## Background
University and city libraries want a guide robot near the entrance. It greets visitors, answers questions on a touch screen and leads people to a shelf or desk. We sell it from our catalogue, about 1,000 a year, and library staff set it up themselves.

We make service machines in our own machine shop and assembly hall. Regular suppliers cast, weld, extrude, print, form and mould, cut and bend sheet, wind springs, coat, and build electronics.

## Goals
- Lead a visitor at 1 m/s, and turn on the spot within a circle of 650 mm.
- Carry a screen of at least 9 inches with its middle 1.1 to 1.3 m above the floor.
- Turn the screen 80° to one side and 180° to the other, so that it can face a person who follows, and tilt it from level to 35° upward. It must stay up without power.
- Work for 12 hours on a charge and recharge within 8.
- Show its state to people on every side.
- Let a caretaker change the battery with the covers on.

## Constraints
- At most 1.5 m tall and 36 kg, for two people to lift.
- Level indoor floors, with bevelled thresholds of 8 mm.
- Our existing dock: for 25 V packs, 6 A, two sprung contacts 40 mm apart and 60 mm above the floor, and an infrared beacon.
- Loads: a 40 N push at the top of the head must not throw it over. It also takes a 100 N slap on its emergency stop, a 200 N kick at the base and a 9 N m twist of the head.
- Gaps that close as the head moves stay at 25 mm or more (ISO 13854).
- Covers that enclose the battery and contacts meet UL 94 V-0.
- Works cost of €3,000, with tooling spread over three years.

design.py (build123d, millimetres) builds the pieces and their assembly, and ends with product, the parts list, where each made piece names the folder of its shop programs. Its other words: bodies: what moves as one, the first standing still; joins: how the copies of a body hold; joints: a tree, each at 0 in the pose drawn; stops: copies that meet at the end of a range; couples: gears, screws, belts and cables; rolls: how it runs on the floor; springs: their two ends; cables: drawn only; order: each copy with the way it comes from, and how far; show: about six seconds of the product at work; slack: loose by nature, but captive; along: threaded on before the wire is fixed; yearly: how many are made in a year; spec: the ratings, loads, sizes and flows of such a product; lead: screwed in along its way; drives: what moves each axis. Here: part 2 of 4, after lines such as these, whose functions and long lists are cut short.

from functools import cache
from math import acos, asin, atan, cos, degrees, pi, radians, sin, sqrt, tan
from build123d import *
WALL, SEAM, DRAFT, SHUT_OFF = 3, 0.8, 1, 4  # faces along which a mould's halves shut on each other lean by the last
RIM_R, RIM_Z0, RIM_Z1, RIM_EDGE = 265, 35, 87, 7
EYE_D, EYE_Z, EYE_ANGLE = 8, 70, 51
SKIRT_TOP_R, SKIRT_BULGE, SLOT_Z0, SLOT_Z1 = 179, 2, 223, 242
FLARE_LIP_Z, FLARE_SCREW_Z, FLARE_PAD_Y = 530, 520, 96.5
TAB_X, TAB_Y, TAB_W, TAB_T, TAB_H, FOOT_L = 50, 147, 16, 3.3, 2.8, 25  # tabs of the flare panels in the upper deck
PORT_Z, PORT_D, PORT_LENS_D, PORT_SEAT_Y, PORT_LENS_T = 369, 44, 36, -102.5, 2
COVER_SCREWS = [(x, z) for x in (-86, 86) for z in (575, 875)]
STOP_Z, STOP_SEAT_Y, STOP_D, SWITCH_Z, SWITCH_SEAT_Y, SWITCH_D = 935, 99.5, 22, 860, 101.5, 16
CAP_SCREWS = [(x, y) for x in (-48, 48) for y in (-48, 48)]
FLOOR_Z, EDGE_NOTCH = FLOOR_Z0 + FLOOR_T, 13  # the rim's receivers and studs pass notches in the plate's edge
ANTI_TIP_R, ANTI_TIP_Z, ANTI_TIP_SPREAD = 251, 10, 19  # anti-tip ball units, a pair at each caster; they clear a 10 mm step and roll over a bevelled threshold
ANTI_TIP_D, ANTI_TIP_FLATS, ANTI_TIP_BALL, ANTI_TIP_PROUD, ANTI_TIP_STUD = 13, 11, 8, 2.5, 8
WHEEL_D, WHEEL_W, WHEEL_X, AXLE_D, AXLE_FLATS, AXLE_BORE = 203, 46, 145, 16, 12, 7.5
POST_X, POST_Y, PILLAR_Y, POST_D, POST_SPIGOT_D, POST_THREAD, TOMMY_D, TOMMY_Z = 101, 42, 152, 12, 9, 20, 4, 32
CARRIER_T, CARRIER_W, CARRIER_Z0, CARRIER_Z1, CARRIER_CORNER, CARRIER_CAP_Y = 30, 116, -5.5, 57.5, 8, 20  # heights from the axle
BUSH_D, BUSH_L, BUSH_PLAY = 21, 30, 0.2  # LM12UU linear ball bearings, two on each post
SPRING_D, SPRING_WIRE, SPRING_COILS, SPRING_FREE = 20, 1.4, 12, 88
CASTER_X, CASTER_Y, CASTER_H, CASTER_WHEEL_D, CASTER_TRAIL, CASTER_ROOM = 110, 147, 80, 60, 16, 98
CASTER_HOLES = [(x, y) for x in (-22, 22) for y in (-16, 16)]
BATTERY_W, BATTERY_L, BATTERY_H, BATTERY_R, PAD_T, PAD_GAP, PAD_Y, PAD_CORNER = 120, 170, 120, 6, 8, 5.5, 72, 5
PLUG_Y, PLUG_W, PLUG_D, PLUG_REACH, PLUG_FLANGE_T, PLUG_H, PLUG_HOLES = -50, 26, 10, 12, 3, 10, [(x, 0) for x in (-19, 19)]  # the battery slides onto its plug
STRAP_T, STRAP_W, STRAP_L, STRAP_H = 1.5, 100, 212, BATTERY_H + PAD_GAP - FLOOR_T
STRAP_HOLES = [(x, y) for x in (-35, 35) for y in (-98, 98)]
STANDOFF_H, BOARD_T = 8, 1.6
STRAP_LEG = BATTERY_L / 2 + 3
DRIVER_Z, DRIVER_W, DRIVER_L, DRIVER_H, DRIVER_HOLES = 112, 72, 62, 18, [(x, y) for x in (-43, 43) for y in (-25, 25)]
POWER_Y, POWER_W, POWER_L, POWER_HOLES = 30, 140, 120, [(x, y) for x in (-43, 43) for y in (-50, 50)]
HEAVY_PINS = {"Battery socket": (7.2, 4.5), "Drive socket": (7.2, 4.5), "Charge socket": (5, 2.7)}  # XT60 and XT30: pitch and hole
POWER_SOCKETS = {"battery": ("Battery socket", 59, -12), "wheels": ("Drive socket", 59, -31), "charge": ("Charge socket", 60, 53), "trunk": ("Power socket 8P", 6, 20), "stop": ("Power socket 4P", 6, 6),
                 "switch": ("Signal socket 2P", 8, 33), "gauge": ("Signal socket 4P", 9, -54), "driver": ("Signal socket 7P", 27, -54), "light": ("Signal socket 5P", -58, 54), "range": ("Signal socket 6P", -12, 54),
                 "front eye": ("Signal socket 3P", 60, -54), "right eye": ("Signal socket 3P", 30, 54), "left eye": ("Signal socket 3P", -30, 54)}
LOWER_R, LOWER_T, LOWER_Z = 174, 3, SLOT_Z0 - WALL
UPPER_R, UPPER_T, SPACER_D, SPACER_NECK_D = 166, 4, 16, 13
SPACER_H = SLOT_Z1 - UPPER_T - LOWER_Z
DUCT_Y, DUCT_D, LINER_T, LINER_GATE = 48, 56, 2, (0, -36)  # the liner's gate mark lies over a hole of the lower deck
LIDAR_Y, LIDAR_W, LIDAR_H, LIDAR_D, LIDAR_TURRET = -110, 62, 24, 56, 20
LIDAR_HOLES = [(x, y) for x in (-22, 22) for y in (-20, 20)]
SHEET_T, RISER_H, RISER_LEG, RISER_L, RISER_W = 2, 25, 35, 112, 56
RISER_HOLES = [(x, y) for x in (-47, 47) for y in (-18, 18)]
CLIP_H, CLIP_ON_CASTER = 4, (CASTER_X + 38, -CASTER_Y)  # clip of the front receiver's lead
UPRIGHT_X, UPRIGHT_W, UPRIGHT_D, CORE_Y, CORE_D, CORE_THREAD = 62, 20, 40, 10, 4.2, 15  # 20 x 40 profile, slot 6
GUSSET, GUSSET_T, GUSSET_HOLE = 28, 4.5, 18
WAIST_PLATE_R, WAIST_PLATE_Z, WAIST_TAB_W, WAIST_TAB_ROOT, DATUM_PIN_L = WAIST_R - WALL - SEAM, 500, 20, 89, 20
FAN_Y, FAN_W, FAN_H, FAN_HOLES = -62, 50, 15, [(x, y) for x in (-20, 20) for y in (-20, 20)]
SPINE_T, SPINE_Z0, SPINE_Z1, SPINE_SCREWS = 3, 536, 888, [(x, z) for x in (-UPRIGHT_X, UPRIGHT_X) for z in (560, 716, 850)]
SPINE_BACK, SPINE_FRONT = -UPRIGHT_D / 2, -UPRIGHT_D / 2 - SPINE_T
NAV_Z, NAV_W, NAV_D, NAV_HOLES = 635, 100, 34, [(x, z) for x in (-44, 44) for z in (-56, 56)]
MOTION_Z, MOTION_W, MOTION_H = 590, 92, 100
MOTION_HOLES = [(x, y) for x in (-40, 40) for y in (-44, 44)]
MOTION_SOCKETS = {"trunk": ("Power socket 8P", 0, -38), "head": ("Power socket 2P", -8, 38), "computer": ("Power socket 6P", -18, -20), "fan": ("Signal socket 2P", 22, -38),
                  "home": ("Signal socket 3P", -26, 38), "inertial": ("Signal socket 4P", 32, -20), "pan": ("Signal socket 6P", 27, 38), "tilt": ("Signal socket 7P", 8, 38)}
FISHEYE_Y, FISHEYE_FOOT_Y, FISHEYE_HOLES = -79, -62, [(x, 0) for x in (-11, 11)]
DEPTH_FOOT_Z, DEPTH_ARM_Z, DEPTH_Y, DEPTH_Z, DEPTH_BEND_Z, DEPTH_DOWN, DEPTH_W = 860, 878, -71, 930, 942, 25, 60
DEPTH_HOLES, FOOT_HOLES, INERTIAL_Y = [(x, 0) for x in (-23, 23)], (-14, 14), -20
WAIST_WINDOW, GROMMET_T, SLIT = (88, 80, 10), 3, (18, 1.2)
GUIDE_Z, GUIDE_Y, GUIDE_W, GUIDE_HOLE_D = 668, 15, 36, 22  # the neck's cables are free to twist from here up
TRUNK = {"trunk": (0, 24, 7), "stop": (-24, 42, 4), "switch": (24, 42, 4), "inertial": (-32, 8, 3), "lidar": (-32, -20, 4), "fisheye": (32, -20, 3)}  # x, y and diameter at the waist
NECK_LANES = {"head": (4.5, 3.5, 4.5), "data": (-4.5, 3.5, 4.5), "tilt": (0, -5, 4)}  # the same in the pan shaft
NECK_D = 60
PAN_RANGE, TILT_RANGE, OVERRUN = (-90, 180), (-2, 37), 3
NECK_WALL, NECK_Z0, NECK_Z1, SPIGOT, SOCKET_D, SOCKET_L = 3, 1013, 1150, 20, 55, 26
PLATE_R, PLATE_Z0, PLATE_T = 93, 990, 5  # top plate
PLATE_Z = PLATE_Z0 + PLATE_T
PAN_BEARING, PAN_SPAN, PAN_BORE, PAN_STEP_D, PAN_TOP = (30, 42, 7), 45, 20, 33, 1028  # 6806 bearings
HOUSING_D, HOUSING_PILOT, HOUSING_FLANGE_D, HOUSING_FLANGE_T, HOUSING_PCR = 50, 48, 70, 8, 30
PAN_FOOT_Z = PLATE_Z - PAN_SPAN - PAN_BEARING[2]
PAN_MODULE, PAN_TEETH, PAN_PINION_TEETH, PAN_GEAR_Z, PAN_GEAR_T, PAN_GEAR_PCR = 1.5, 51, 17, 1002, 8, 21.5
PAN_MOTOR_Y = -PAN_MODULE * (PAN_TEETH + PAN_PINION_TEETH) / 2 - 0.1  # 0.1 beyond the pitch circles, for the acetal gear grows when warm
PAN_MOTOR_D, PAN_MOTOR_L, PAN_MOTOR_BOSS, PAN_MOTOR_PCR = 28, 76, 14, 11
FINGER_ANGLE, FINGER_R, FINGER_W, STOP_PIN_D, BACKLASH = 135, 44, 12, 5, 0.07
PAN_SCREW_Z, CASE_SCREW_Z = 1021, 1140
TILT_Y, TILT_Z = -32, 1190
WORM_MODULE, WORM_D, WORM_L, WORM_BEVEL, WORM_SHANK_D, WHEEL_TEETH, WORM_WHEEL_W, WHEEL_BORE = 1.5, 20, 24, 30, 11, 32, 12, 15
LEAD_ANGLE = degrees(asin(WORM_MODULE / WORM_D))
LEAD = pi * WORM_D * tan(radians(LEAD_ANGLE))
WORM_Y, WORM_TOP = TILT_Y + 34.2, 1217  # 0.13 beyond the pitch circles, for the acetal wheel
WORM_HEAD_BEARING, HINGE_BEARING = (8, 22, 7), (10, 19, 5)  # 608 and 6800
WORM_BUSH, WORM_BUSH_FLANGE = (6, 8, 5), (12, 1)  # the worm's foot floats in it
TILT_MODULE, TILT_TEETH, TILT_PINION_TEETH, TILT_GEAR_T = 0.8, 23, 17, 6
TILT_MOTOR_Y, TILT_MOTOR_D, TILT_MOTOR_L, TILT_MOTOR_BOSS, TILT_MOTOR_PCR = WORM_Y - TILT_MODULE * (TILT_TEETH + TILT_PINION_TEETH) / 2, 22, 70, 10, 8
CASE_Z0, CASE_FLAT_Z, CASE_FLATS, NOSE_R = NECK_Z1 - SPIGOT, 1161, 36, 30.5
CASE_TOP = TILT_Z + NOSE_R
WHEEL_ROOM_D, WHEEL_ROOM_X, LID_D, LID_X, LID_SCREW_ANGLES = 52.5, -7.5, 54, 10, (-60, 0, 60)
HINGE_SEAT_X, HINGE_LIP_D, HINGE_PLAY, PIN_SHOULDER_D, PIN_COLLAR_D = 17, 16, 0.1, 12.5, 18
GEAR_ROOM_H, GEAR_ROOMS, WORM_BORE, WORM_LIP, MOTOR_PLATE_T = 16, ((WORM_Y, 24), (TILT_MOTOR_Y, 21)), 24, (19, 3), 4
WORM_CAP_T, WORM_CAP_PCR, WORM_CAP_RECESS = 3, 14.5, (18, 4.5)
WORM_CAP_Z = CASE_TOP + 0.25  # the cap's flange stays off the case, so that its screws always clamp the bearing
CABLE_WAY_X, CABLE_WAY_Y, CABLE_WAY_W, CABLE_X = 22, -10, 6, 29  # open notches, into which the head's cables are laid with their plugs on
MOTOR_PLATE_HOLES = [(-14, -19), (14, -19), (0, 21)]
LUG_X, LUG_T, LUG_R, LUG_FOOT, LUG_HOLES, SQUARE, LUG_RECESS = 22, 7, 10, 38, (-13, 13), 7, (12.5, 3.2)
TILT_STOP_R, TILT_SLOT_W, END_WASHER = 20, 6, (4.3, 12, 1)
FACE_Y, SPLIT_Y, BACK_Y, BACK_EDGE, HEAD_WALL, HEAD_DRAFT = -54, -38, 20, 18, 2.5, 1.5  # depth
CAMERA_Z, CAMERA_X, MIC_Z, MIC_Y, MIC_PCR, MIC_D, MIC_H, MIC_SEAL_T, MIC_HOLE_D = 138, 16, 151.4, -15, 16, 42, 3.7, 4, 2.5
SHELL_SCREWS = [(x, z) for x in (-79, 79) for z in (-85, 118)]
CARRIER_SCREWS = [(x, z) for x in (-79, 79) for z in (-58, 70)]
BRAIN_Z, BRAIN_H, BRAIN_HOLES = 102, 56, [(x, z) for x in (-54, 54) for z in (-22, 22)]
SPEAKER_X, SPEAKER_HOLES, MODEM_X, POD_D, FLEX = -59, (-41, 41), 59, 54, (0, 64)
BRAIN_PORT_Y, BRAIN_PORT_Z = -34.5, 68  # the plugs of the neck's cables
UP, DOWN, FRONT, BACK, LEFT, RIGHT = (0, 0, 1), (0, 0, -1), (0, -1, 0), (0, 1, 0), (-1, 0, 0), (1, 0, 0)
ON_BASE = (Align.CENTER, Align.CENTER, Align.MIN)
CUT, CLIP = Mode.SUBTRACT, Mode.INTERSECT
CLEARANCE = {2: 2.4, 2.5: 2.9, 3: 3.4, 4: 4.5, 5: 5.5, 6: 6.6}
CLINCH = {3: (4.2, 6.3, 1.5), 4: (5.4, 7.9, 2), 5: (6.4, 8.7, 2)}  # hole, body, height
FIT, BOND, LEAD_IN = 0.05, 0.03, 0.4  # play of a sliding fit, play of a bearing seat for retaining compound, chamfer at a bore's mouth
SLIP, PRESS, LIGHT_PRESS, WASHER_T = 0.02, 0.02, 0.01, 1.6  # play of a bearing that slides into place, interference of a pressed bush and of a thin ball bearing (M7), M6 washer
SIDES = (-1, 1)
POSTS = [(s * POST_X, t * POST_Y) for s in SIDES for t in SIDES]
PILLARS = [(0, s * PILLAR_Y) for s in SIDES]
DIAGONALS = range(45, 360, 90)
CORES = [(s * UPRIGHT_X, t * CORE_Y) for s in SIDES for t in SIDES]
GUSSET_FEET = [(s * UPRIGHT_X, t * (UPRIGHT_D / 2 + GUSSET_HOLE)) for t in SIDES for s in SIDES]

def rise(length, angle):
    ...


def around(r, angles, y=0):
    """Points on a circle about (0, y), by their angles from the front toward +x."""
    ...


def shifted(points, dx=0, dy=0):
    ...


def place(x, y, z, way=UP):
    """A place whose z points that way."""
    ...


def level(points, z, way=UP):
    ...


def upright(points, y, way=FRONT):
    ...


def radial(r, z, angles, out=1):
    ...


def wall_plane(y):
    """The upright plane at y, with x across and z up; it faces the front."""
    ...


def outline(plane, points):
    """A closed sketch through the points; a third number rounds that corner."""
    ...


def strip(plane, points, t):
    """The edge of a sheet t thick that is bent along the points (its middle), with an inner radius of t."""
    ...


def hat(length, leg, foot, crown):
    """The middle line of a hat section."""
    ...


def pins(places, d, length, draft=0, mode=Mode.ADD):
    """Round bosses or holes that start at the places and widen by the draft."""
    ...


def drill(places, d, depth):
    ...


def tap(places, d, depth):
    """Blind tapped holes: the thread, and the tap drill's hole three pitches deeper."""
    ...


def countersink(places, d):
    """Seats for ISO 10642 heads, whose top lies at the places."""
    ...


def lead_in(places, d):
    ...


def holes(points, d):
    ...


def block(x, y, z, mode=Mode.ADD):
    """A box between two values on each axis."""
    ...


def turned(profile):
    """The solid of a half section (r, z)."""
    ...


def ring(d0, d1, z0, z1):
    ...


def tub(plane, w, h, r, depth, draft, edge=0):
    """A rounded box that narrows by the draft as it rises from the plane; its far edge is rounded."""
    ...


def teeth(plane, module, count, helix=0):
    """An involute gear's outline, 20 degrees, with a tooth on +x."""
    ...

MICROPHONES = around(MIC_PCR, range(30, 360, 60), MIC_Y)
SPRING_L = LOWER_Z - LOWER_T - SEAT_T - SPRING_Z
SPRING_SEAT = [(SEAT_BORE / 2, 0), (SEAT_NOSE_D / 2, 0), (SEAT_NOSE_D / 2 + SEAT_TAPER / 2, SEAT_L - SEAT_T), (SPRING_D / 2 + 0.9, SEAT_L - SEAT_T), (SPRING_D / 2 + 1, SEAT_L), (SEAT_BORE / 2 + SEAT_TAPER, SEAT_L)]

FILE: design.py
def make_spring_seat():
    """Guides the spring, and its nose is the bump stop; one stands upside down under the carrier and ends the droop."""
    return turned(SPRING_SEAT)


def make_spring():
    return ring(SPRING_D - 2 * SPRING_WIRE, SPRING_D, 0, SPRING_L)


POWER_FEET, DRIVER_FEET, PLUG_FEET = shifted(POWER_HOLES, dy=POWER_Y), shifted(DRIVER_HOLES, dy=DRIVER_Z), shifted(PLUG_HOLES, dy=PLUG_Y)
STRAP_FRONT = STRAP_T / 2 - STRAP_LEG


def make_battery_strap():
    """It carries the power board and the battery's plug on top, and the wheel driver on its front leg."""
    with BuildPart() as part:
        extrude(strip(Plane.YZ, hat(STRAP_L, STRAP_LEG, STRAP_T / 2, STRAP_H + STRAP_T / 2), STRAP_T), STRAP_W / 2, both=True)
        drill(level(STRAP_HOLES, 0), CLEARANCE[4], STRAP_T)
        drill(level(POWER_FEET + PLUG_FEET, STRAP_H) + upright(shifted(DRIVER_FEET, dy=-FLOOR_Z), STRAP_FRONT), CLINCH[3][0], STRAP_T)
        with BuildSketch(Plane.XY.offset(STRAP_H)):
            with Locations((0, PLUG_Y)):
                RectangleRounded(PLUG_W + 1, PLUG_D + 1, 2)
        extrude(amount=STRAP_T, mode=CUT)
    return part.part


def make_battery_pad():
    with BuildPart() as part:
        with BuildSketch():
            RectangleRounded(76, 20, PAD_CORNER)
        extrude(amount=PAD_T)
    return part.part


def make_lower_deck():
    with BuildPart() as part:
        with BuildSketch():
            Circle(LOWER_R)
            holes(POSTS + PILLARS, POST_SPIGOT_D)
            holes([(0, LIDAR_Y)], LIDAR_D + 4)
            holes(shifted(RISER_HOLES, dy=LIDAR_Y), CLINCH[4][0])
            holes([(0, DUCT_Y)], DUCT_D + 2)
            holes(around(134, (-135, -45, 45, 135)) + [(-56, 0), (56, 0), LINER_GATE, (-42, 112), (42, 112)], 42)
        extrude(amount=LOWER_T)
    return part.part


def make_lidar_riser():
    with BuildPart() as part:
        extrude(strip(Plane.XZ, hat(RISER_L, RISER_LEG, -SHEET_T / 2, -RISER_H - SHEET_T / 2), SHEET_T), RISER_W / 2, both=True)
        drill(level(RISER_HOLES, 0, DOWN), CLEARANCE[4], SHEET_T)
        drill(level(LIDAR_HOLES, -RISER_H, DOWN), CLEARANCE[3], SHEET_T)
    return part.part


SPACER = [(CLEARANCE[6] / 2, 0), (SPACER_NECK_D / 2, 0), (SPACER_NECK_D / 2, LINER_T + 0.1), (SPACER_D / 2, LINER_T + 0.1), (SPACER_D / 2, SPACER_H), (CLEARANCE[6] / 2, SPACER_H)]


def make_deck_spacer():
    """Its shoulder keeps the slot liner down."""
    return turned(SPACER)


FISHEYE_FEET = [(x, FISHEYE_FOOT_Y) for x in FOOT_HOLES]


def make_upper_deck():
    with BuildPart() as part:
        with BuildSketch():
            Circle(UPPER_R)
            holes(POSTS, CLEARANCE[6])
            holes(CORES, CLEARANCE[5])
            holes(GUSSET_FEET, CLINCH[5][0])
            holes(FISHEYE_FEET, CLINCH[4][0])
            holes([(0, DUCT_Y)], DUCT_D)
            holes([(-52, 106), (52, 106), (0, 122)], 36)
            with PolarLocations(TAB_Y + TAB_T / 2, 4):
                with GridLocations(0, 2 * TAB_X, 1, 2):
                    Rectangle(TAB_T + SEAM, TAB_W + SEAM, mode=CUT)
        extrude(amount=UPPER_T)
    return part.part


# ================================================================ column frame
UPRIGHT_L = PLATE_Z0 - SLOT_Z1
STOP_HOLE_D, DATUM_Z, DATUM_Y = STOP_PIN_D - 0.03, WAIST_PLATE_Z - STOP_PIN_D / 2, 6
DATUM_HOLE = place(0, UPRIGHT_D / 2, DATUM_Z - SLOT_Z1, FRONT), UPRIGHT_D / 2  # from the back into the hollow


def upright_section():
    slot = [(3.1, -1), (3.1, 1.8), (5.5, 1.8), (5.5, 3.4), (2.8, 6.1)]
    void = [(8.2, 2.7), (6.1, 2.7), (2.7, 6.1), (-2.7, 6.1), (-6.1, 2.7), (-8.2, 2.7)]
    mouths = [Pos(0, s * UPRIGHT_D / 2) * Rot(0, 0, 90 + s * 90) for s in SIDES] + [Pos(s * UPRIGHT_W / 2, t * CORE_Y) * Rot(0, 0, s * 90) for s in SIDES for t in SIDES]
    with BuildSketch() as sketch:
        RectangleRounded(UPRIGHT_W, UPRIGHT_D, 1.5)
        with Locations(*mouths):
            Polygon(*slot, *[(-u, v) for u, v in slot[::-1]], align=None, mode=CUT)
        Polygon(*void, *[(-x, -y) for x, y in void], align=None, mode=CUT)
        holes([(0, s * CORE_Y) for s in SIDES], CORE_D)
    return sketch.sketch


def make_upright():
    cores = [(0, s * CORE_Y) for s in SIDES]
    with BuildPart() as part:
        extrude(upright_section(), UPRIGHT_L)
        drill(level(cores, 0) + level(cores, UPRIGHT_L, DOWN), 5, CORE_THREAD)
        drill(DATUM_HOLE[:1], STOP_HOLE_D, DATUM_HOLE[1])
    return part.part


def make_waist_plate():
    """Lies on the uprights' datum pins and shuts the waist, so that the fan's air can't turn back; its four tabs take the flare panels' screws."""
    tab_y, screw_z = FLARE_PAD_Y - SHEET_T / 2, FLARE_SCREW_Z - WAIST_PLATE_Z
    with BuildPart() as part:
        with BuildSketch():
            Circle(WAIST_PLATE_R)
            with PolarLocations(WAIST_TAB_ROOT + 10, 4):
                Rectangle(20, WAIST_TAB_W + 2 * SHEET_T, mode=CUT)
            with Locations(*[(s * UPRIGHT_X, 0) for s in SIDES]):
                Rectangle(UPRIGHT_W + SEAM, UPRIGHT_D + SEAM, mode=CUT)
            with Locations((0, WAIST_WINDOW[2])):
                RectangleRounded(*WAIST_WINDOW[:2], 8, mode=CUT)
            holes([(0, FAN_Y)], FAN_W - 6)
            holes(shifted(FAN_HOLES, dy=FAN_Y), CLINCH[3][0])
            holes(GUSSET_FEET[:2], CLINCH[5][0])
        extrude(amount=SHEET_T)
        for angle in range(0, 360, 90):
            extrude(strip(Plane.XZ.rotated((0, 0, angle)), [(WAIST_TAB_ROOT - 1, SHEET_T / 2), (tab_y, SHEET_T / 2), (tab_y, screw_z + 9)], SHEET_T), WAIST_TAB_W / 2, both=True)
        drill(radial(FLARE_PAD_Y, screw_z, range(0, 360, 90), -1), CLINCH[4][0], SHEET_T)
    return part.part


def make_trunk_grommet():
    """Grips the cables, whose plugs pass its slits, and keeps the fan's air from turning back."""
    w, length, middle = WAIST_WINDOW
    with BuildPart() as part:
        with BuildSketch():
            with Locations((0, middle)):
                RectangleRounded(w + 9, length + 9, 10)
            for x, y, d in TRUNK.values():
                with Locations((x, y)):
                    Circle(d / 2 - 0.1, mode=CUT)
                    SlotOverall(*SLIT, mode=CUT)
        extrude(amount=GROMMET_T)
    return part.part


def make_neck_grommet():
    """Grips the neck's cables, so that they twist above it and not at their plugs; the plugs pass its slits."""
    with BuildPart() as part:
        with BuildSketch():
            Circle(GUIDE_W / 2 - 1)
            for x, y, d in NECK_LANES.values():
                holes([(x, y)], d - 0.2)
            with Locations(*{(0, y) for _, y, _ in NECK_LANES.values()}):
                SlotOverall(*SLIT, mode=CUT)
        extrude(amount=GROMMET_T)
    return part.part


SPINE_STANDOFFS = (shifted(NAV_HOLES, dy=NAV_Z), shifted(MOTION_HOLES, dy=MOTION_Z))
DEPTH_FEET = [(x, DEPTH_FOOT_Z) for x in FOOT_HOLES]


def make_spine_plate():
    """Stands on the waist plate, braces the uprights, and carries the computer, the motion board, the column covers and, on its tab, the neck's grommet."""
    root, tip = GUIDE_Z - 3 * SPINE_T, SPINE_BACK - GUIDE_Y - GUIDE_W / 2
    with BuildPart() as part:
        with BuildSketch():
            with Locations((0, (SPINE_Z0 + SPINE_Z1) / 2)):
                RectangleRounded(2 * UPRIGHT_X + UPRIGHT_W, SPINE_Z1 - SPINE_Z0, 3)
            with Locations(*[(0, z) for x, z in COVER_SCREWS[:2]]):
                RectangleRounded(2 * COVER_SCREWS[-1][0] + 14, 18, 5)
            with Locations(*[(s * UPRIGHT_X, WAIST_PLATE_Z + SHEET_T) for s in SIDES]):
                Rectangle(UPRIGHT_W, SPINE_Z0 - WAIST_PLATE_Z + 3, align=(Align.CENTER, Align.MIN))
            with Locations((0, root)):
                Rectangle(GUIDE_W + 2 * SPINE_T, 10 - tip, align=(Align.CENTER, Align.MIN), mode=CUT)
            holes([(0, MOTION_Z), (0, 790)], 64)
            holes(SPINE_SCREWS, CLEARANCE[5])
            holes(COVER_SCREWS, CLEARANCE[4])
            holes(sum(SPINE_STANDOFFS, []), CLINCH[3][0])
            holes(DEPTH_FEET, CLINCH[4][0])
        extrude(amount=SPINE_T)
        extrude(strip(Plane.YZ, [(root - 1, SPINE_T / 2), (GUIDE_Z - SPINE_T / 2, SPINE_T / 2), (GUIDE_Z - SPINE_T / 2, tip)], SPINE_T), GUIDE_W / 2, both=True)
        drill([place(0, GUIDE_Z, SPINE_BACK - GUIDE_Y, FRONT)], GUIDE_HOLE_D, SPINE_T)
    return part.part


def make_fisheye_bracket():
    leg_y, high = FISHEYE_Y + SHEET_T / 2, PORT_Z - SLOT_Z1
    with BuildPart() as part:
        extrude(strip(Plane.YZ, [(FISHEYE_FOOT_Y + 10, SHEET_T / 2), (leg_y, SHEET_T / 2), (leg_y, high + 14)], SHEET_T), 22, both=True)
        drill(level(FISHEYE_FEET, 0), CLEARANCE[4], SHEET_T)
        drill(upright(shifted(FISHEYE_HOLES, dy=high), FISHEYE_Y, BACK), CLEARANCE[2.5], SHEET_T)
        drill([place(0, FISHEYE_Y, high, BACK)], 10, SHEET_T)
    return part.part


DEPTH_SEATS = [place(0, DEPTH_Y - SHEET_T / 2, DEPTH_Z, FRONT), Pos(0, DEPTH_Y, DEPTH_BEND_Z) * Rot(DEPTH_DOWN, 0, 0) * place(0, -SHEET_T / 2, 12, FRONT)]


def make_camera_bracket():
    """One depth camera looks ahead, the one above it down at the floor."""
    foot_y, lean = SPINE_FRONT - SHEET_T / 2, radians(DEPTH_DOWN)
    path = [(foot_y, DEPTH_FOOT_Z - 9), (foot_y, DEPTH_ARM_Z), (DEPTH_Y, DEPTH_ARM_Z), (DEPTH_Y, DEPTH_BEND_Z), (DEPTH_Y - 21 * sin(lean), DEPTH_BEND_Z + 21 * cos(lean))]
    with BuildPart() as part:
        extrude(strip(Plane.YZ, path, SHEET_T), DEPTH_W / 2, both=True)
        drill(upright(DEPTH_FEET, SPINE_FRONT), CLEARANCE[4], SHEET_T)
        drill([seat * place(x, y, 0, DOWN) for seat in DEPTH_SEATS for x, y in DEPTH_HOLES], CLEARANCE[2.5], SHEET_T)
    return part.part


def board(w, h, screws, sockets):
    with BuildPart() as part:
        with BuildSketch():
            Rectangle(w, h)
            holes(screws, 3.2)
            for kind, x, y in sockets.values():
                if kind in HEAVY_PINS:
                    pitch, d = HEAVY_PINS[kind]
                    holes([(x + s * pitch / 2, y) for s in SIDES], d)
        extrude(amount=BOARD_T)
    return part.part


def make_power_board():
    return board(POWER_W, POWER_L, POWER_HOLES, POWER_SOCKETS)


def make_motion_board():
    return board(MOTION_W, MOTION_H, MOTION_HOLES, MOTION_SOCKETS)


# ================================================================ pan joint
FINGER_HALF = degrees(asin((FINGER_W + STOP_PIN_D) / 2 / FINGER_R))
STOP_PINS = around(FINGER_R, [FINGER_ANGLE + end + s * (OVERRUN + FINGER_HALF) for s, end in zip(SIDES, PAN_RANGE)])
HOME = around(FINGER_R, [FINGER_ANGLE])
PAN_MOTOR_HOLES = around(PAN_MOTOR_PCR, DIAGONALS)


def make_top_plate():
    with BuildPart() as part:
        with BuildSketch():
            Circle(PLATE_R)
            holes([(0, 0)], HOUSING_PILOT + FIT)
            holes(around(HOUSING_PCR, DIAGONALS) + CAP_SCREWS, CLEARANCE[4])
            holes(CORES, CLEARANCE[5])
            holes([(0, PAN_MOTOR_Y)], PAN_MOTOR_BOSS + FIT)
            holes(shifted(PAN_MOTOR_HOLES, dy=PAN_MOTOR_Y), CLEARANCE[3])
            holes(STOP_PINS, STOP_HOLE_D)
            holes(HOME, 8)
            holes([(0, 63)], 34)
        extrude(amount=PLATE_T)
    return part.part


HOUSING_FOOT = PAN_FOOT_Z - PLATE_Z0
HOUSING_OUTSIDE = [(HOUSING_D / 2 - 0.5, HOUSING_FOOT), (HOUSING_D / 2, HOUSING_FOOT + 0.5), (HOUSING_D / 2, -HOUSING_FLANGE_T), (HOUSING_FLANGE_D / 2, -HOUSING_FLANGE_T),
                   (HOUSING_FLANGE_D / 2, 0), (HOUSING_PILOT / 2, 0), (HOUSING_PILOT / 2, PLATE_T - 0.5), (HOUSING_PILOT / 2 - 0.5, PLATE_T)]
HOUSING_INSIDE = [((PAN_BEARING[1] + BOND) / 2 + dr, z) for dr, z in ((0.5, PLATE_T), (0, PLATE_T - 0.5), (0, PLATE_T - PAN_BEARING[2]), (-2, PLATE_T - PAN_BEARING[2]),
                                                             (-2, HOUSING_FOOT + PAN_BEARING[2]), (0, HOUSING_FOOT + PAN_BEARING[2]), (0, HOUSING_FOOT + 0.5), (0.5, HOUSING_FOOT))]


def make_pan_housing():
    with BuildPart() as part:
        revolve(outline(Plane.XZ, HOUSING_OUTSIDE + HOUSING_INSIDE), Axis.Z)
        drill(level(around(HOUSING_PCR, DIAGONALS), 0, DOWN), 4, HOUSING_FLANGE_T)
    return part.part


CLIP_D, CLIP_T, CLIP_GROOVE = 28.6, 1.5, 1.6  # DIN 471, 30 x 1.5
SHAFT_FOOT, SHAFT_FLANGE_Z, SPIGOT_R = PAN_FOOT_Z - 6, PAN_GEAR_Z + PAN_GEAR_T, SOCKET_D / 2 - FIT
SHAFT_R = (PAN_BEARING[0] - BOND) / 2
SHAFT_OUTSIDE = [(SHAFT_R - 1, SHAFT_FOOT), (SHAFT_R, SHAFT_FOOT + 1), (SHAFT_R, PLATE_Z), ((PAN_STEP_D - FIT) / 2, PLATE_Z), ((PAN_STEP_D - FIT) / 2, SHAFT_FLANGE_Z),
                 (NECK_D / 2 - 0.5, SHAFT_FLANGE_Z), (NECK_D / 2 - 0.5, NECK_Z0), (SPIGOT_R, NECK_Z0), (SPIGOT_R, PAN_TOP - 1), (SPIGOT_R - 1, PAN_TOP)]
SHAFT_INSIDE = [(PAN_BORE / 2 + 4, PAN_TOP), (PAN_BORE / 2, PAN_TOP - 6), (PAN_BORE / 2, SHAFT_FOOT + 1), (PAN_BORE / 2 + 1, SHAFT_FOOT)]
PAN_SCREW_ANGLES, CASE_SCREW_ANGLES = range(0, 360, 90), (90, 270)


def make_pan_shaft():
    with BuildPart() as part:
        revolve(outline(Plane.XZ, SHAFT_OUTSIDE + SHAFT_INSIDE), Axis.Z)
        add(ring(CLIP_D, PAN_STEP_D, PAN_FOOT_Z - CLIP_GROOVE, PAN_FOOT_Z), mode=CUT)
        tap(level(around(PAN_GEAR_PCR, DIAGONALS), SHAFT_FLANGE_Z), 4, 8)
        tap(radial(SPIGOT_R, PAN_SCREW_Z, PAN_SCREW_ANGLES, -1), 3, 9)
    return part.part


def make_pan_gear():
    with BuildPart() as part:
        extrude(teeth(Plane.XY, PAN_MODULE, PAN_TEETH), PAN_GEAR_T, dir=UP)
        drill([place(0, 0, 0)], PAN_STEP_D, PAN_GEAR_T)
        drill(level(around(PAN_GEAR_PCR, DIAGONALS), 0), CLEARANCE[4], PAN_GEAR_T)
    return part.part


# Spur gears with a hub and an M3 set screw: module, teeth, width, bore, hub diameter, hub length
PAN_PINION = (PAN_MODULE, PAN_PINION_TEETH, PAN_GEAR_T + 1, 6, 14, 6)
TILT_PINION = (TILT_MODULE, TILT_PINION_TEETH, TILT_GEAR_T, 4, 11, 5.5)
TILT_GEAR = (TILT_MODULE, TILT_TEETH, TILT_GEAR_T, 6, 13, 6)


def hub_gear(module, count, width, bore, hub_d, hub_l):
    with BuildPart() as part:
        extrude(teeth(Plane.XY, module, count), width, dir=UP)
        pins([place(0, 0, 0, DOWN)], hub_d, hub_l)
        drill([place(0, 0, width, DOWN)], bore, width + hub_l)
        drill([place(0, 0, -hub_l / 2, RIGHT)], 3, hub_d)
    return part.part


def make_pan_pinion():
    return hub_gear(*PAN_PINION)


def make_limit_plate():
    with BuildPart() as part:
        with BuildSketch():
            Circle(PAN_GEAR_PCR + 5.5)
            with Locations(Rot(0, 0, FINGER_ANGLE - 90) * Pos(FINGER_R - 9, 0)):
                RectangleRounded(26, FINGER_W, 1)
            holes([(0, 0)], PAN_STEP_D + 0.3)
            holes(around(PAN_GEAR_PCR, DIAGONALS), CLEARANCE[4])
        extrude(amount=SHEET_T)
    return part.part


SUNK_R = NECK_D / 2 - 0.2  # tops of the neck's countersunk screws


SOCKETS = [[(SOCKET_D / 2 + LEAD_IN, z), (SOCKET_D / 2, z + s * LEAD_IN), (SOCKET_D / 2, z + s * SOCKET_L), (NECK_D / 2 - NECK_WALL, z + s * SOCKET_L)] for z, s in ((NECK_Z0, 1), (NECK_Z1, -1))]


def make_neck_sleeve():
    with BuildPart() as part:
        revolve(outline(Plane.XZ, [(NECK_D / 2, NECK_Z0), (NECK_D / 2, NECK_Z1), *SOCKETS[1], *SOCKETS[0][::-1]]), Axis.Z)
        countersink(radial(SUNK_R, PAN_SCREW_Z, PAN_SCREW_ANGLES, -1) + radial(SUNK_R, CASE_SCREW_Z, CASE_SCREW_ANGLES, -1), 3)
    return part.part


# ================================================================ tilt joint
def make_tilt_pinion():
    return hub_gear(*TILT_PINION)


def make_tilt_gear():
    return hub_gear(*TILT_GEAR)


WORM_SEAT_D, WORM_SEAT_Z, FOOT_SEAT_D, HINGE_SEAT_D = WORM_HEAD_BEARING[1] + SLIP, WORM_TOP - WORM_HEAD_BEARING[2], WORM_BUSH[1] - PRESS, HINGE_BEARING[1] - LIGHT_PRESS
WORM_CAP_HOLES = around(WORM_CAP_PCR, (60, 180, 300))
CASE_FOOT = [(0, CASE_Z0), (SPIGOT_R - 1, CASE_Z0), (SPIGOT_R, CASE_Z0 + 1), (SPIGOT_R, NECK_Z1), (NECK_D / 2, NECK_Z1), (NECK_D / 2, CASE_FLAT_Z), (0, CASE_FLAT_Z)]
KNUCKLE = place(0, TILT_Y, TILT_Z, RIGHT)  # z runs along the hinge line, x back and y up
LID_SCREW_X, LID_SUNK_R = (LID_X + CASE_FLATS / 2) / 2, NOSE_R - 0.2
TILT_STOP = Rot(0, 0, -sum(TILT_RANGE) / 2) * Pos(-TILT_STOP_R, 0)


def round_the_lid(r, out=1):
    """Places of the lid's screws, seen from the knuckle."""
    return radial(r, LID_SCREW_X, [a - 90 for a in LID_SCREW_ANGLES], out)


def cable_ways(plane):
    with BuildSketch(plane) as sketch:
        with Locations(*[(s * NECK_D / 2, CABLE_WAY_Y) for s in SIDES]):
            SlotCenterToCenter(NECK_D - 2 * CABLE_WAY_X, CABLE_WAY_W)
    return sketch.sketch

def make_tilt_case():
    """The knuckle of the neck, a gearbox packed with grease: the lid, the cap, the motor plate and sealed bearings shut it."""
    half = CASE_FLATS / 2
    with BuildPart() as part:
        revolve(outline(Plane.XZ, CASE_FOOT), Axis.Z)
        with BuildSketch(Plane.YZ):
            with Locations((TILT_Y, TILT_Z)):
                Circle(NOSE_R)
                Rectangle(WORM_Y - TILT_Y, 2 * NOSE_R, align=(Align.MIN, Align.CENTER))
            with Locations((TILT_Y, CASE_FLAT_Z)):
                Rectangle(4 * NOSE_R, NOSE_R, align=(Align.CENTER, Align.MAX), mode=CUT)
        extrude(amount=half, both=True)
        pins([place(0, WORM_Y, CASE_FLAT_Z)], CASE_FLATS, CASE_TOP - CASE_FLAT_Z)
        for d, floor in ((LID_D, LID_X), (WHEEL_ROOM_D, WHEEL_ROOM_X), (HINGE_SEAT_D, -HINGE_SEAT_X), (HINGE_LIP_D, -half)):
            drill([KNUCKLE * place(0, 0, half, DOWN)], d, half - floor)
        lead_in([KNUCKLE * place(0, 0, WHEEL_ROOM_X, DOWN)], HINGE_BEARING[1])
        drill([KNUCKLE * TILT_STOP * place(0, 0, -half)], STOP_HOLE_D, half)
        countersink([KNUCKLE * p for p in round_the_lid(LID_SUNK_R, -1)], 3)
        for y, d in GEAR_ROOMS:
            drill([place(0, y, CASE_Z0)], d, GEAR_ROOM_H)
        drill([place(0, WORM_Y, CASE_Z0)], WORM_BORE, WORM_SEAT_Z - WORM_LIP[1] - CASE_Z0)
        for d, floor in ((WORM_SEAT_D, WORM_SEAT_Z), (WORM_LIP[0], TILT_Z)):
            drill([place(0, WORM_Y, CASE_TOP, DOWN)], d, CASE_TOP - floor)
        lead_in([place(0, WORM_Y, CASE_TOP, DOWN)], WORM_HEAD_BEARING[1])
        extrude(cable_ways(Plane.XY.offset(CASE_Z0)), CASE_FLAT_Z - CASE_Z0, mode=CUT)
        tap(level(shifted(WORM_CAP_HOLES, dy=WORM_Y), CASE_TOP, DOWN) + level(MOTOR_PLATE_HOLES, CASE_Z0), 3, 7)
        tap(radial(SPIGOT_R, CASE_SCREW_Z, CASE_SCREW_ANGLES, -1), 3, 9)
    return part.part


LID_R = (LID_D - FIT) / 2
LID_OUTSIDE = [(LID_R - LEAD_IN, LID_X), (LID_R, LID_X + LEAD_IN), (LID_R, CASE_FLATS / 2)]
LID_INSIDE = [(HINGE_SEAT_D / 2 + LEAD_IN, LID_X), (HINGE_SEAT_D / 2, LID_X + LEAD_IN), (HINGE_SEAT_D / 2, HINGE_SEAT_X), (HINGE_LIP_D / 2, HINGE_SEAT_X), (HINGE_LIP_D / 2, CASE_FLATS / 2)]


def make_gearbox_lid():
    """Shuts the wheel's room and carries the right hinge bearing."""
    with BuildPart() as part:
        revolve(outline(Plane.XZ, LID_OUTSIDE + LID_INSIDE[::-1]), Axis.Z)
        tap(round_the_lid(LID_R, -1), 3, 6)
    return part.part


WORM_CAP_R, WORM_CAP_Z0 = (WORM_HEAD_BEARING[1] - FIT) / 2, WORM_TOP - WORM_CAP_Z
WORM_CAP_OUTSIDE = [(WORM_CAP_R - LEAD_IN, WORM_CAP_Z0), (WORM_CAP_R, WORM_CAP_Z0 + LEAD_IN), (WORM_CAP_R, 0), (CASE_FLATS / 2, 0), (CASE_FLATS / 2, WORM_CAP_T)]


def make_worm_cap():
    """Holds the outer ring of the worm's head bearing, which takes the thrust both ways."""
    with BuildPart() as part:
        revolve(outline(Plane.XZ, [(0, WORM_CAP_Z0), *WORM_CAP_OUTSIDE, (0, WORM_CAP_T)]), Axis.Z)
        drill([place(0, 0, WORM_CAP_Z0)], *WORM_CAP_RECESS)
        drill(level(WORM_CAP_HOLES, 0), CLEARANCE[3], WORM_CAP_T)
    return part.part


TILT_MOTOR_HOLES = around(TILT_MOTOR_PCR, (0, 120, 240))


def make_motor_plate():
    with BuildPart() as part:
        with BuildSketch():
            Circle(SPIGOT_R - 0.2)
            holes([(0, WORM_Y)], FOOT_SEAT_D)
            holes([(0, TILT_MOTOR_Y)], TILT_MOTOR_BOSS)
            holes(shifted(TILT_MOTOR_HOLES, dy=TILT_MOTOR_Y), CLEARANCE[2])
            holes(MOTOR_PLATE_HOLES, CLEARANCE[3])
            add(cable_ways(Plane.XY), mode=CUT)
        extrude(amount=MOTOR_PLATE_T)
    return part.part


# Worm shaft, heights from the hinge line
WORM_Z0, WORM_Z1, WORM_SHOULDER, END_THREAD = CASE_Z0 - MOTOR_PLATE_T - TILT_Z, WORM_TOP - TILT_Z - 0.3, WORM_SEAT_Z - TILT_Z, 11
TILT_GEAR_Z = CASE_Z0 + 2 + TILT_GEAR[5]
WORM_STEP, WORM_FLAT_Z, WORM_FLAT = TILT_GEAR_Z + TILT_GEAR_T - TILT_Z, TILT_GEAR_Z - TILT_GEAR[5] / 2 - TILT_Z, 2.5
WORM_TIP_R, WORM_ROOT_R = WORM_D / 2 + WORM_MODULE, WORM_D / 2 - 1.25 * WORM_MODULE
JOURNAL_R, HEAD_JOURNAL_R = (WORM_BUSH[0] - SLIP) / 2, (WORM_HEAD_BEARING[0] - SLIP) / 2
WORM_GAP = LEAD / 2 - 2 * rise(WORM_D / 2 - WORM_ROOT_R, 20)  # width of the groove's floor
WORM_END_R = WORM_ROOT_R - 0.3  # both ends are bevelled to under the root, so that the thread runs out blunt
WORM_CREST_Z = WORM_L / 2 - rise(WORM_TIP_R - WORM_END_R, WORM_BEVEL)
WORM = [(0, WORM_Z0), (JOURNAL_R - LEAD_IN, WORM_Z0), (JOURNAL_R, WORM_Z0 + LEAD_IN), (JOURNAL_R, WORM_STEP), (WORM_SHANK_D / 2, WORM_STEP), (WORM_SHANK_D / 2, -WORM_L / 2),
        (WORM_END_R, -WORM_L / 2), (WORM_TIP_R, -WORM_CREST_Z), (WORM_TIP_R, WORM_CREST_Z), (WORM_END_R, WORM_L / 2), (WORM_SHANK_D / 2, WORM_L / 2), (WORM_SHANK_D / 2, WORM_SHOULDER),
        (HEAD_JOURNAL_R, WORM_SHOULDER), (HEAD_JOURNAL_R, WORM_Z1 - LEAD_IN), (HEAD_JOURNAL_R - LEAD_IN, WORM_Z1), (0, WORM_Z1)]


def make_worm():
    top = WORM_GAP / 2 + rise(WORM_TIP_R + 0.2 - WORM_ROOT_R, 20)
    section = outline(Plane.XZ, [(WORM_ROOT_R, -WORM_GAP / 2), (WORM_TIP_R + 0.2, -top), (WORM_TIP_R + 0.2, top), (WORM_ROOT_R, WORM_GAP / 2)])
    with BuildPart() as groove:
        sweep(section, Edge.make_helix(LEAD, LEAD, WORM_D / 2), is_frenet=True)
    with BuildPart() as part:
        revolve(outline(Plane.XZ, WORM), Axis.Z)
        for turn in range(-4, 4):
            add(groove.part.moved(Pos(0, 0, turn * LEAD) * Rot(0, 0, -90)), mode=CUT)
        block((WORM_FLAT, 5), (-5, 5), (WORM_FLAT_Z - 2.5, WORM_FLAT_Z + 2.5), CUT)
        tap([place(0, 0, WORM_Z1, DOWN)], 4, END_THREAD)
    return part.part


def make_worm_wheel():
    """Of acetal, whose flanks yield and spread the worm's pressure; it is pressed on the hinge pin's knurl."""
    twist = degrees(rise(WORM_WHEEL_W, LEAD_ANGLE) / (WHEEL_TEETH * LEAD / 2 / pi))
    face = teeth(Plane.XY.offset(-WORM_WHEEL_W / 2).rotated((0, 0, -twist / 2)), WORM_MODULE, WHEEL_TEETH, LEAD_ANGLE).face()
    with BuildPart() as part:
        add(Solid.extrude_linear_with_rotation(face, (0, 0, -WORM_WHEEL_W / 2), (0, 0, WORM_WHEEL_W), twist))
        drill([place(0, 0, -WORM_WHEEL_W)], WHEEL_BORE, 2 * WORM_WHEEL_W)
    return part.part


PIN_R, KNURL_R, PIN_SHOULDER, SQUARE_Z0 = (HINGE_BEARING[0] - SLIP) / 2, WHEEL_BORE / 2 + 0.04, HINGE_SEAT_X - HINGE_BEARING[2] - HINGE_PLAY / 2, LUG_X - LUG_T / 2
PIN_HALF, PIN_COLLAR_Z = LUG_X + LUG_T / 2 - LUG_RECESS[1] - 0.3, WORM_WHEEL_W / 2 + 3
PIN_SQUARE = SQUARE - FIT  # the end screws clamp the lugs to the shoulders, so that this play doesn't rattle
PIN_END = [(PIN_R - 0.8, PIN_HALF), (PIN_R, PIN_HALF - 0.8), (PIN_R, PIN_SHOULDER), (PIN_SHOULDER_D / 2, PIN_SHOULDER)]
PIN_LEFT = [*[(r, -z) for r, z in PIN_END], (PIN_SHOULDER_D / 2, -WORM_WHEEL_W / 2), (KNURL_R - LEAD_IN, -WORM_WHEEL_W / 2), (KNURL_R, LEAD_IN - WORM_WHEEL_W / 2), (KNURL_R, WORM_WHEEL_W / 2), (PIN_COLLAR_D / 2, WORM_WHEEL_W / 2)]
PIN_RIGHT = [*PIN_END, (PIN_SHOULDER_D / 2, PIN_COLLAR_Z), (PIN_COLLAR_D / 2, PIN_COLLAR_Z)]


def make_hinge_pin():
    """A knurl and a collar for the wheel, shoulders for the bearings, and a square at each end for a lug."""
    with BuildPart() as part:
        revolve(outline(Plane.XZ, [(0, -PIN_HALF), *PIN_LEFT, *PIN_RIGHT[::-1], (0, PIN_HALF)]), Axis.Z)
        for s in SIDES:
            with BuildSketch(Plane.XY.offset(s * SQUARE_Z0)):
                Circle(PIN_R + 1)
                Rectangle(PIN_SQUARE, PIN_SQUARE, mode=CUT)
            extrude(amount=s * LUG_T, mode=CUT)
            tap([place(0, 0, s * PIN_HALF, (0, 0, -s))], 4, END_THREAD)
    return part.part


LUG = [(SPLIT_Y, -LUG_FOOT / 2), (SPLIT_Y + 12, -LUG_FOOT / 2, 3), (LUG_R, 1 - LUG_R, 5), (LUG_R, LUG_R - 1, 5), (SPLIT_Y + 12, LUG_FOOT / 2, 3), (SPLIT_Y, LUG_FOOT / 2)]


def stop_slot():
    """Its ends meet the stop pin 3 degrees beyond each limit of the tilt."""
    half = (TILT_RANGE[1] - TILT_RANGE[0]) / 2 + OVERRUN - degrees((TILT_SLOT_W - STOP_PIN_D) / 2 / TILT_STOP_R)
    with BuildSketch() as sketch:
        with BuildLine(mode=Mode.PRIVATE) as middle:
            CenterArc((0, 0), TILT_STOP_R, 180 - half, 2 * half)
        SlotArc(middle.edge(), TILT_SLOT_W)
    return sketch.sketch


def make_tilt_lug():
    with BuildPart() as part:
        with BuildSketch():
            add(outline(Plane.XY, LUG))
            add(stop_slot(), mode=CUT)
            Rectangle(SQUARE, SQUARE, mode=CUT)
        extrude(amount=LUG_T / 2, both=True)
        drill([place(0, 0, LUG_T / 2, DOWN)], *LUG_RECESS)
        tap([place(SPLIT_Y, y, 0, RIGHT) for y in LUG_HOLES], 3, 10)
    return part.part


LUG_SCREWS = [(s * LUG_X, z) for s in SIDES for z in LUG_HOLES]
SPEAKER_SCREWS = [(SPEAKER_X, z) for z in SPEAKER_HOLES]
MIC_SEAT = Pos(0, MIC_Y, MIC_Z) * Rot(-HEAD_DRAFT, 0, 0)  # parallel to the shell's drafted crown


def make_head_carrier():
    """The head's backbone and the floor of its niche; the top flange carries the microphone ring."""
    top, foot, draft = MIC_Z - 2 * SHEET_T - 2, -118, radians(HEAD_DRAFT)
    flange = [(y, MIC_Z - SHEET_T / 2 / cos(draft) - (y - MIC_Y) * tan(draft)) for y in (SPLIT_Y - SHEET_T / 2, MIC_Y + 20)]
    with BuildPart() as part:
        with BuildSketch(wall_plane(SPLIT_Y)):
            with Locations((0, (top + foot) / 2)):
                RectangleRounded(170, top - foot, 26)
            with Locations(FLEX):
                SlotOverall(32, 8, mode=CUT)
            holes([(0, BRAIN_Z)], 36)
            holes(SHELL_SCREWS + CARRIER_SCREWS + LUG_SCREWS, CLEARANCE[3])
            holes(shifted(BRAIN_HOLES, dy=BRAIN_Z) + SPEAKER_SCREWS, CLINCH[3][0])
            holes([(s * CAMERA_X, CAMERA_Z) for s in SIDES], 5)
        extrude(amount=SHEET_T)
        extrude(strip(Plane.YZ, [(SPLIT_Y - SHEET_T / 2, top - 1), *flange], SHEET_T), 24, both=True)
        drill([MIC_SEAT * place(0, 0, 0, DOWN)], 10, SHEET_T)
    return part.part


def make_microphone_seal():
    """The shell squeezes it by three tenths; each microphone hears through its own hole only."""
    with BuildPart() as part:
        with BuildSketch():
            Circle(MIC_D / 2)
            holes(shifted(MICROPHONES, dy=-MIC_Y), 5)
            holes([(0, 0)], 20)
        extrude(amount=MIC_SEAL_T)
    return part.part


# ================================================================ bought units
def make_hub_stator():
    """Hollow axle and stator of the hub motor; z runs outward from the tyre's middle."""
    end, shoulder = POST_X - CARRIER_T / 2 - WHEEL_X, POST_X + CARRIER_T / 2 - WHEEL_X
    with BuildPart() as part:
        revolve(outline(Plane.XZ, [(AXLE_BORE / 2, end), (AXLE_D / 2 - 0.5, end), (AXLE_D / 2, end + 0.5), (AXLE_D / 2, shoulder), (12.5, shoulder), (12.5, -14), (66, -14), (66, 14), (0, 14), (0, -14), (AXLE_BORE / 2, -14)]), Axis.Z)
        for s in SIDES:
            block((-AXLE_D, AXLE_D), (s * AXLE_FLATS / 2, s * AXLE_D), (end, shoulder), CUT)
    return part.part


def make_hub_rotor():
    half = WHEEL_W / 2
    with BuildPart() as part:
        revolve(outline(Plane.XZ, [(12.55, -half - 3), (24, -half - 3), (30, 2 - half), (78, 2 - half), (78, half - 2), (50, half - 2), (36, half), (0, half), (0, 14.5), (66.5, 14.5), (66.5, -14.5), (12.55, -14.5)]), Axis.Z)
    return part.part


def make_tyre():
    half, r = WHEEL_W / 2, WHEEL_D / 2
    with BuildPart() as part:
        revolve(outline(Plane.XZ, [(78, -half), (r, -half, 10), (r, half, 10), (78, half)]), Axis.Z)
        for z in (-7, 7):
            add(ring(WHEEL_D - 4, WHEEL_D + 2, z - 1.2, z + 1.2), mode=CUT)
    return part.part


def make_caster_plate():
    with BuildPart() as part:
        with BuildSketch(Plane.XY.offset(CASTER_H)):
            RectangleRounded(58, 46, 5)
            holes(CASTER_HOLES, CLEARANCE[5])
        extrude(amount=-3)
        pins([place(0, 0, CASTER_H - 3, DOWN)], 34, 7)
        pins([place(0, 0, CASTER_H - 3, DOWN)], 12, 13)
        pins([place(0, 0, CASTER_H - 15, DOWN)], 17, 2)
    return part.part


def make_caster_fork():
    r, top = CASTER_WHEEL_D / 2, CASTER_H - 10
    with BuildPart() as part:
        extrude(outline(Plane.YZ, [(-16, top), (-16, top - 10), (CASTER_TRAIL - 6, r - 8, 4), (CASTER_TRAIL + 9, r - 8, 4), (CASTER_TRAIL + 9, r + 8), (16, top)]), 14.5, both=True)
        block((-11.5, 11.5), (-30, 50), (0, top - 4.9), CUT)
        drill([place(0, 0, top, DOWN)], 12.1, 6)
        pins([place(-14.5, CASTER_TRAIL, r, RIGHT)], 8, 29)
    return part.part


def make_caster_wheel():
    return turned([(4.05, -11.4), (12, -11.4), (14, -10), (CASTER_WHEEL_D / 2, -10, 5), (CASTER_WHEEL_D / 2, 10, 5), (14, 10), (12, 11.4), (4.05, 11.4)])


ANTI_TIP_CENTRE = ANTI_TIP_Z + ANTI_TIP_BALL / 2


def make_anti_tip_housing():
    """It hangs under the rim by its stud."""
    r, mouth, nose = ANTI_TIP_D / 2, ANTI_TIP_Z + ANTI_TIP_PROUD, 2.2
    with BuildPart() as part:
        revolve(outline(Plane.XZ, [(0, mouth), (r - nose, mouth), (r, mouth + nose), (r, RIM_Z0), (0, RIM_Z0)]), Axis.Z)
        for s in SIDES:
            block((s * ANTI_TIP_FLATS / 2, s * ANTI_TIP_D), (-r, r), (RIM_Z0 - 14, RIM_Z0 - 7), CUT)
        pins([place(0, 0, RIM_Z0)], 4, ANTI_TIP_STUD)
        with Locations((0, 0, ANTI_TIP_CENTRE)):
            Sphere((ANTI_TIP_BALL + FIT) / 2, mode=CUT)
    return part.part


def make_anti_tip_ball():
    with BuildPart() as part:
        Sphere(ANTI_TIP_BALL / 2)
    return part.part


def case(w, d, h, r=2):
    """The housing of a bought unit, standing on z = 0."""
    return tub(Plane.XY, w, d, r, h, 0)


def make_bush():
    return ring(POST_D + FIT, BUSH_D, 0, BUSH_L)


def make_battery():
    """Its socket is on top, and its fuse lies in a recess behind the hatch."""
    with BuildPart() as part:
        add(case(BATTERY_W, BATTERY_L, BATTERY_H, BATTERY_R))
        add(tub(Plane((0, PLUG_Y, BATTERY_H), x_dir=RIGHT, z_dir=DOWN), PLUG_W + 2, PLUG_D + 2, 3, PLUG_REACH, 4), mode=CUT)
        add(tub(Plane((0, PLUG_Y, 0)), 44, 30, 4, 12, 0), mode=CUT)
        block((-9.5, 9.5), (PLUG_Y - 2.5, PLUG_Y + 2.5), (2, 12))
    return part.part


def make_battery_plug():
    """z = 0 is the top of the strap."""
    with BuildPart() as part:
        add(case(PLUG_W + 22, PLUG_D + 4, PLUG_FLANGE_T))
        add(case(PLUG_W, PLUG_D, PLUG_H))
        add(tub(Plane(place(0, 0, 0, DOWN)), PLUG_W, PLUG_D, 2, STRAP_T + PAD_GAP + PLUG_REACH, 0, 1.5))
        drill(level(PLUG_HOLES, 0), CLEARANCE[3], PLUG_FLANGE_T)
    return part.part


def make_wheel_driver():
    with BuildPart() as part:
        add(case(98, DRIVER_L, 2))
        add(case(DRIVER_W, DRIVER_L, DRIVER_H))
        with Locations((0, -16, DRIVER_H)):
            with GridLocations(6, 0, 11, 1):
                Box(3, 30, 8, mode=CUT)
        drill(level(DRIVER_HOLES, 0), CLEARANCE[3], 2)
    return part.part


def make_lidar():
    with BuildPart() as part:
        add(case(LIDAR_W, LIDAR_W, LIDAR_H, 8))
        pins([place(0, 0, LIDAR_H)], LIDAR_D, LIDAR_TURRET)
        fillet(part.edges().sort_by(Axis.Z)[-1], 2)
        drill(level(LIDAR_HOLES, 0), 3, 8)
    return part.part


def make_navigation_computer():
    with BuildPart() as part:
        add(case(NAV_W, NAV_W + 22, 2))
        add(case(NAV_W, NAV_W, NAV_D, 4))
        with Locations((0, 0, NAV_D)):
            with GridLocations(7, 0, 12, 1):
                Box(4, NAV_W, 16, mode=CUT)
        drill(level(NAV_HOLES, 0), CLEARANCE[3], 2)
    return part.part


def make_fan():
    with BuildPart() as part:
        with BuildSketch():
            RectangleRounded(FAN_W, FAN_W, 4)
            Circle(FAN_W / 2 - 2, mode=CUT)
            Circle(12)
            holes(FAN_HOLES, CLEARANCE[3])
        extrude(amount=FAN_H)
        with PolarLocations(17.5, 4):
            Box(13, 3, 2, align=ON_BASE)
        with PolarLocations(16.5, 7):
            with Locations((0, 0, FAN_H / 2 + 1)):
                Box(11, 12, 1, rotation=(40, 0, 0))
    return part.part


def make_fisheye():
    with BuildPart() as part:
        add(case(30, 30, 10))
        pins([place(0, 0, 10)], 16, 13)
        fillet(part.edges().sort_by(Axis.Z)[-1], 4)
        drill(level(FISHEYE_HOLES, 0), 2.5, 6)
    return part.part


def make_depth_camera():
    with BuildPart() as part:
        add(case(DEPTH_W, 16, 12, 3))
        drill(level([(x, 0) for x in (-20, -7, 20)], 12, DOWN), 8, 1)
        drill(level(DEPTH_HOLES, 0), 2.5, 6)
    return part.part


def make_gusset():
    with BuildPart() as part:
        extrude(outline(Plane.YZ, [(0, 0), (GUSSET, 0), (GUSSET, GUSSET_T), (GUSSET_T, GUSSET), (0, GUSSET)]), UPRIGHT_W / 2, both=True)
        block((-7, 7), (GUSSET_T, GUSSET), (GUSSET_T, GUSSET), CUT)
        drill([place(0, GUSSET_HOLE, 0), place(0, 0, GUSSET_HOLE, BACK)], CLEARANCE[5], GUSSET_T)
    return part.part


def make_slot_nut():
    """For a 6 mm slot; z = 0 is the profile's face. Its sprung ball bears on the slot's floor, so it stays where it is put."""
    half = [(2.9, -0.5), (2.9, -1.8), (5.2, -1.8), (5.2, -3.3), (2.9, -5.6)]
    with BuildPart() as part:
        extrude(outline(Plane.XZ, half + [(-u, v) for u, v in half[::-1]]), 6, both=True)
        with Locations((0, 4.3, -4.8)):
            Sphere(1.3)
        drill([place(0, 0, 0, DOWN)], 5, 6)
    return part.part


def gearmotor(d, length, boss_d, shaft_d, screws, thread):
    with BuildPart() as part:
        revolve(outline(Plane.XZ, [(0, -length), (d / 2 - 1, -length), (d / 2 - 1, -length * 0.45), (d / 2, -length * 0.45), (d / 2, 0), (boss_d / 2, 0), (boss_d / 2, 2), (0, 2)]), Axis.Z)
        drill([place(0, 0, 2, DOWN)], shaft_d + FIT, 14)
        drill(level(screws, 0, DOWN), thread, 6)
    return part.part


def motor_shaft(d, length):
    with BuildPart() as part:
        revolve(outline(Plane.XZ, [(0, -12), (d / 2, -12), (d / 2, length - 0.4), (d / 2 - 0.4, length), (0, length)]), Axis.Z)
        block((d / 2 - 0.5, d), (-d, d), (4, length), CUT)
    return part.part


def bearing_ring(size, outer):
    """One ring of a ball bearing (bore, outside, width)."""
    bore, outside, width = size
    race = bore + 0.32 * (outside - bore)
    return ring(race + 0.4, outside, 0, width) if outer else ring(bore, race, 0, width)


def make_worm_bush():
    """Its flange stands on z = 0."""
    (bore, outside, length), (flange_d, flange_t) = WORM_BUSH, WORM_BUSH_FLANGE
    r = (bore + SLIP) / 2
    return turned([(r, flange_t - length), (outside / 2, flange_t - length), (outside / 2, 0), (flange_d / 2, 0), (flange_d / 2, flange_t), (r + 0.3, flange_t), (r, flange_t - 0.3)])


def make_cable_clip():
    with BuildPart() as part:
        add(case(12, 12, 1.5))
        Box(6, 6, CLIP_H + 3, align=ON_BASE)
        drill([place(0, -3, CLIP_H, BACK)], 3, 6)
        block((-1.1, 1.1), (-3, 3), (CLIP_H, CLIP_H + 3), CUT)
    return part.part


def make_circlip():
    with BuildPart() as part:
        add(ring(CLIP_D, CLIP_D + 5, 0, CLIP_T))
        block((-1.5, 1.5), (0, CLIP_D), (0, CLIP_T), CUT)
    return part.part


def make_stop_button():
    return turned([(0, -34), (STOP_D / 2, -34), (STOP_D / 2, 0), (15, 0), (15, 6), (9, 8), (9, 14), (19, 14), (19, 24, 6), (0, 24)])


def make_power_switch():
    return turned([(0, -26), (SWITCH_D / 2, -26), (SWITCH_D / 2, 0), (9.5, 0), (9, 2), (6.5, 2), (6.5, 1.5), (0, 1.5)])


def make_eye():
    return turned([(0, -14), (5.5, -14), (5.5, -WALL - 0.15), (EYE_D / 2 - FIT, -WALL - 0.15), (EYE_D / 2 - FIT, -1.5), (0, -1.5)])


def make_ring_terminal():
    with BuildPart() as part:
        with BuildSketch():
            Circle(5.5)
            with Locations((0, 9)):
                Rectangle(5, 12)
            holes([(0, 0)], 6.4)
        extrude(amount=TERMINAL_T)
        pins([place(0, 9, 2.4, BACK)], 4.6, 9)
    return part.part


def make_socket(w, d, h):
    """A latching board socket with its plug in it."""
    with BuildPart() as part:
        Box(w, d, h - 2, align=ON_BASE)
        Box(w - 1.5, d - 1.5, h, align=ON_BASE)
        block((-2, 2), (0, d / 2 + 1), (h / 3, h), Mode.ADD)
    return part.part


def make_head_camera():
    with BuildPart() as part:
        add(case(16, 14, 6, 1))
        pins([place(0, 0, 6)], 8, 5.5)
    return part.part


def make_head_computer():
    with BuildPart() as part:
        add(case(120, BRAIN_H, BOARD_T, 3))
        add(case(96, BRAIN_H, 8, 1))
        with Locations((0, 0, 8)):
            with GridLocations(5, 0, 9, 1):
                Box(1.5, 36, 10, align=ON_BASE)
        for s in SIDES:  # sockets for power and data, with their plugs
            block((s * CABLE_X - 5, s * CABLE_X + 5), (BRAIN_Z - BRAIN_PORT_Z, BRAIN_H / 2 - 6), (-5.5, 0.5))
        drill(level(BRAIN_HOLES, 0), 3.2, BOARD_T)
    return part.part


def make_speaker():
    with BuildPart() as part:
        add(case(14, 94, 2, 4))
        add(case(34, 70, POD_D, 6))
        add(tub(Plane((0, 0, POD_D), x_dir=RIGHT, z_dir=DOWN), 28, 56, 13, 4, 40), mode=CUT)
        drill(level([(0, z) for z in SPEAKER_HOLES], 0), CLEARANCE[3], 2)
    return part.part


def make_microphone_ring():
    with BuildPart() as part:
        Cylinder(MIC_D / 2, MIC_H, align=ON_BASE)
        drill(level(shifted(MICROPHONES, dy=-MIC_Y), MIC_H, DOWN), 1.5, 1)
    return part.part
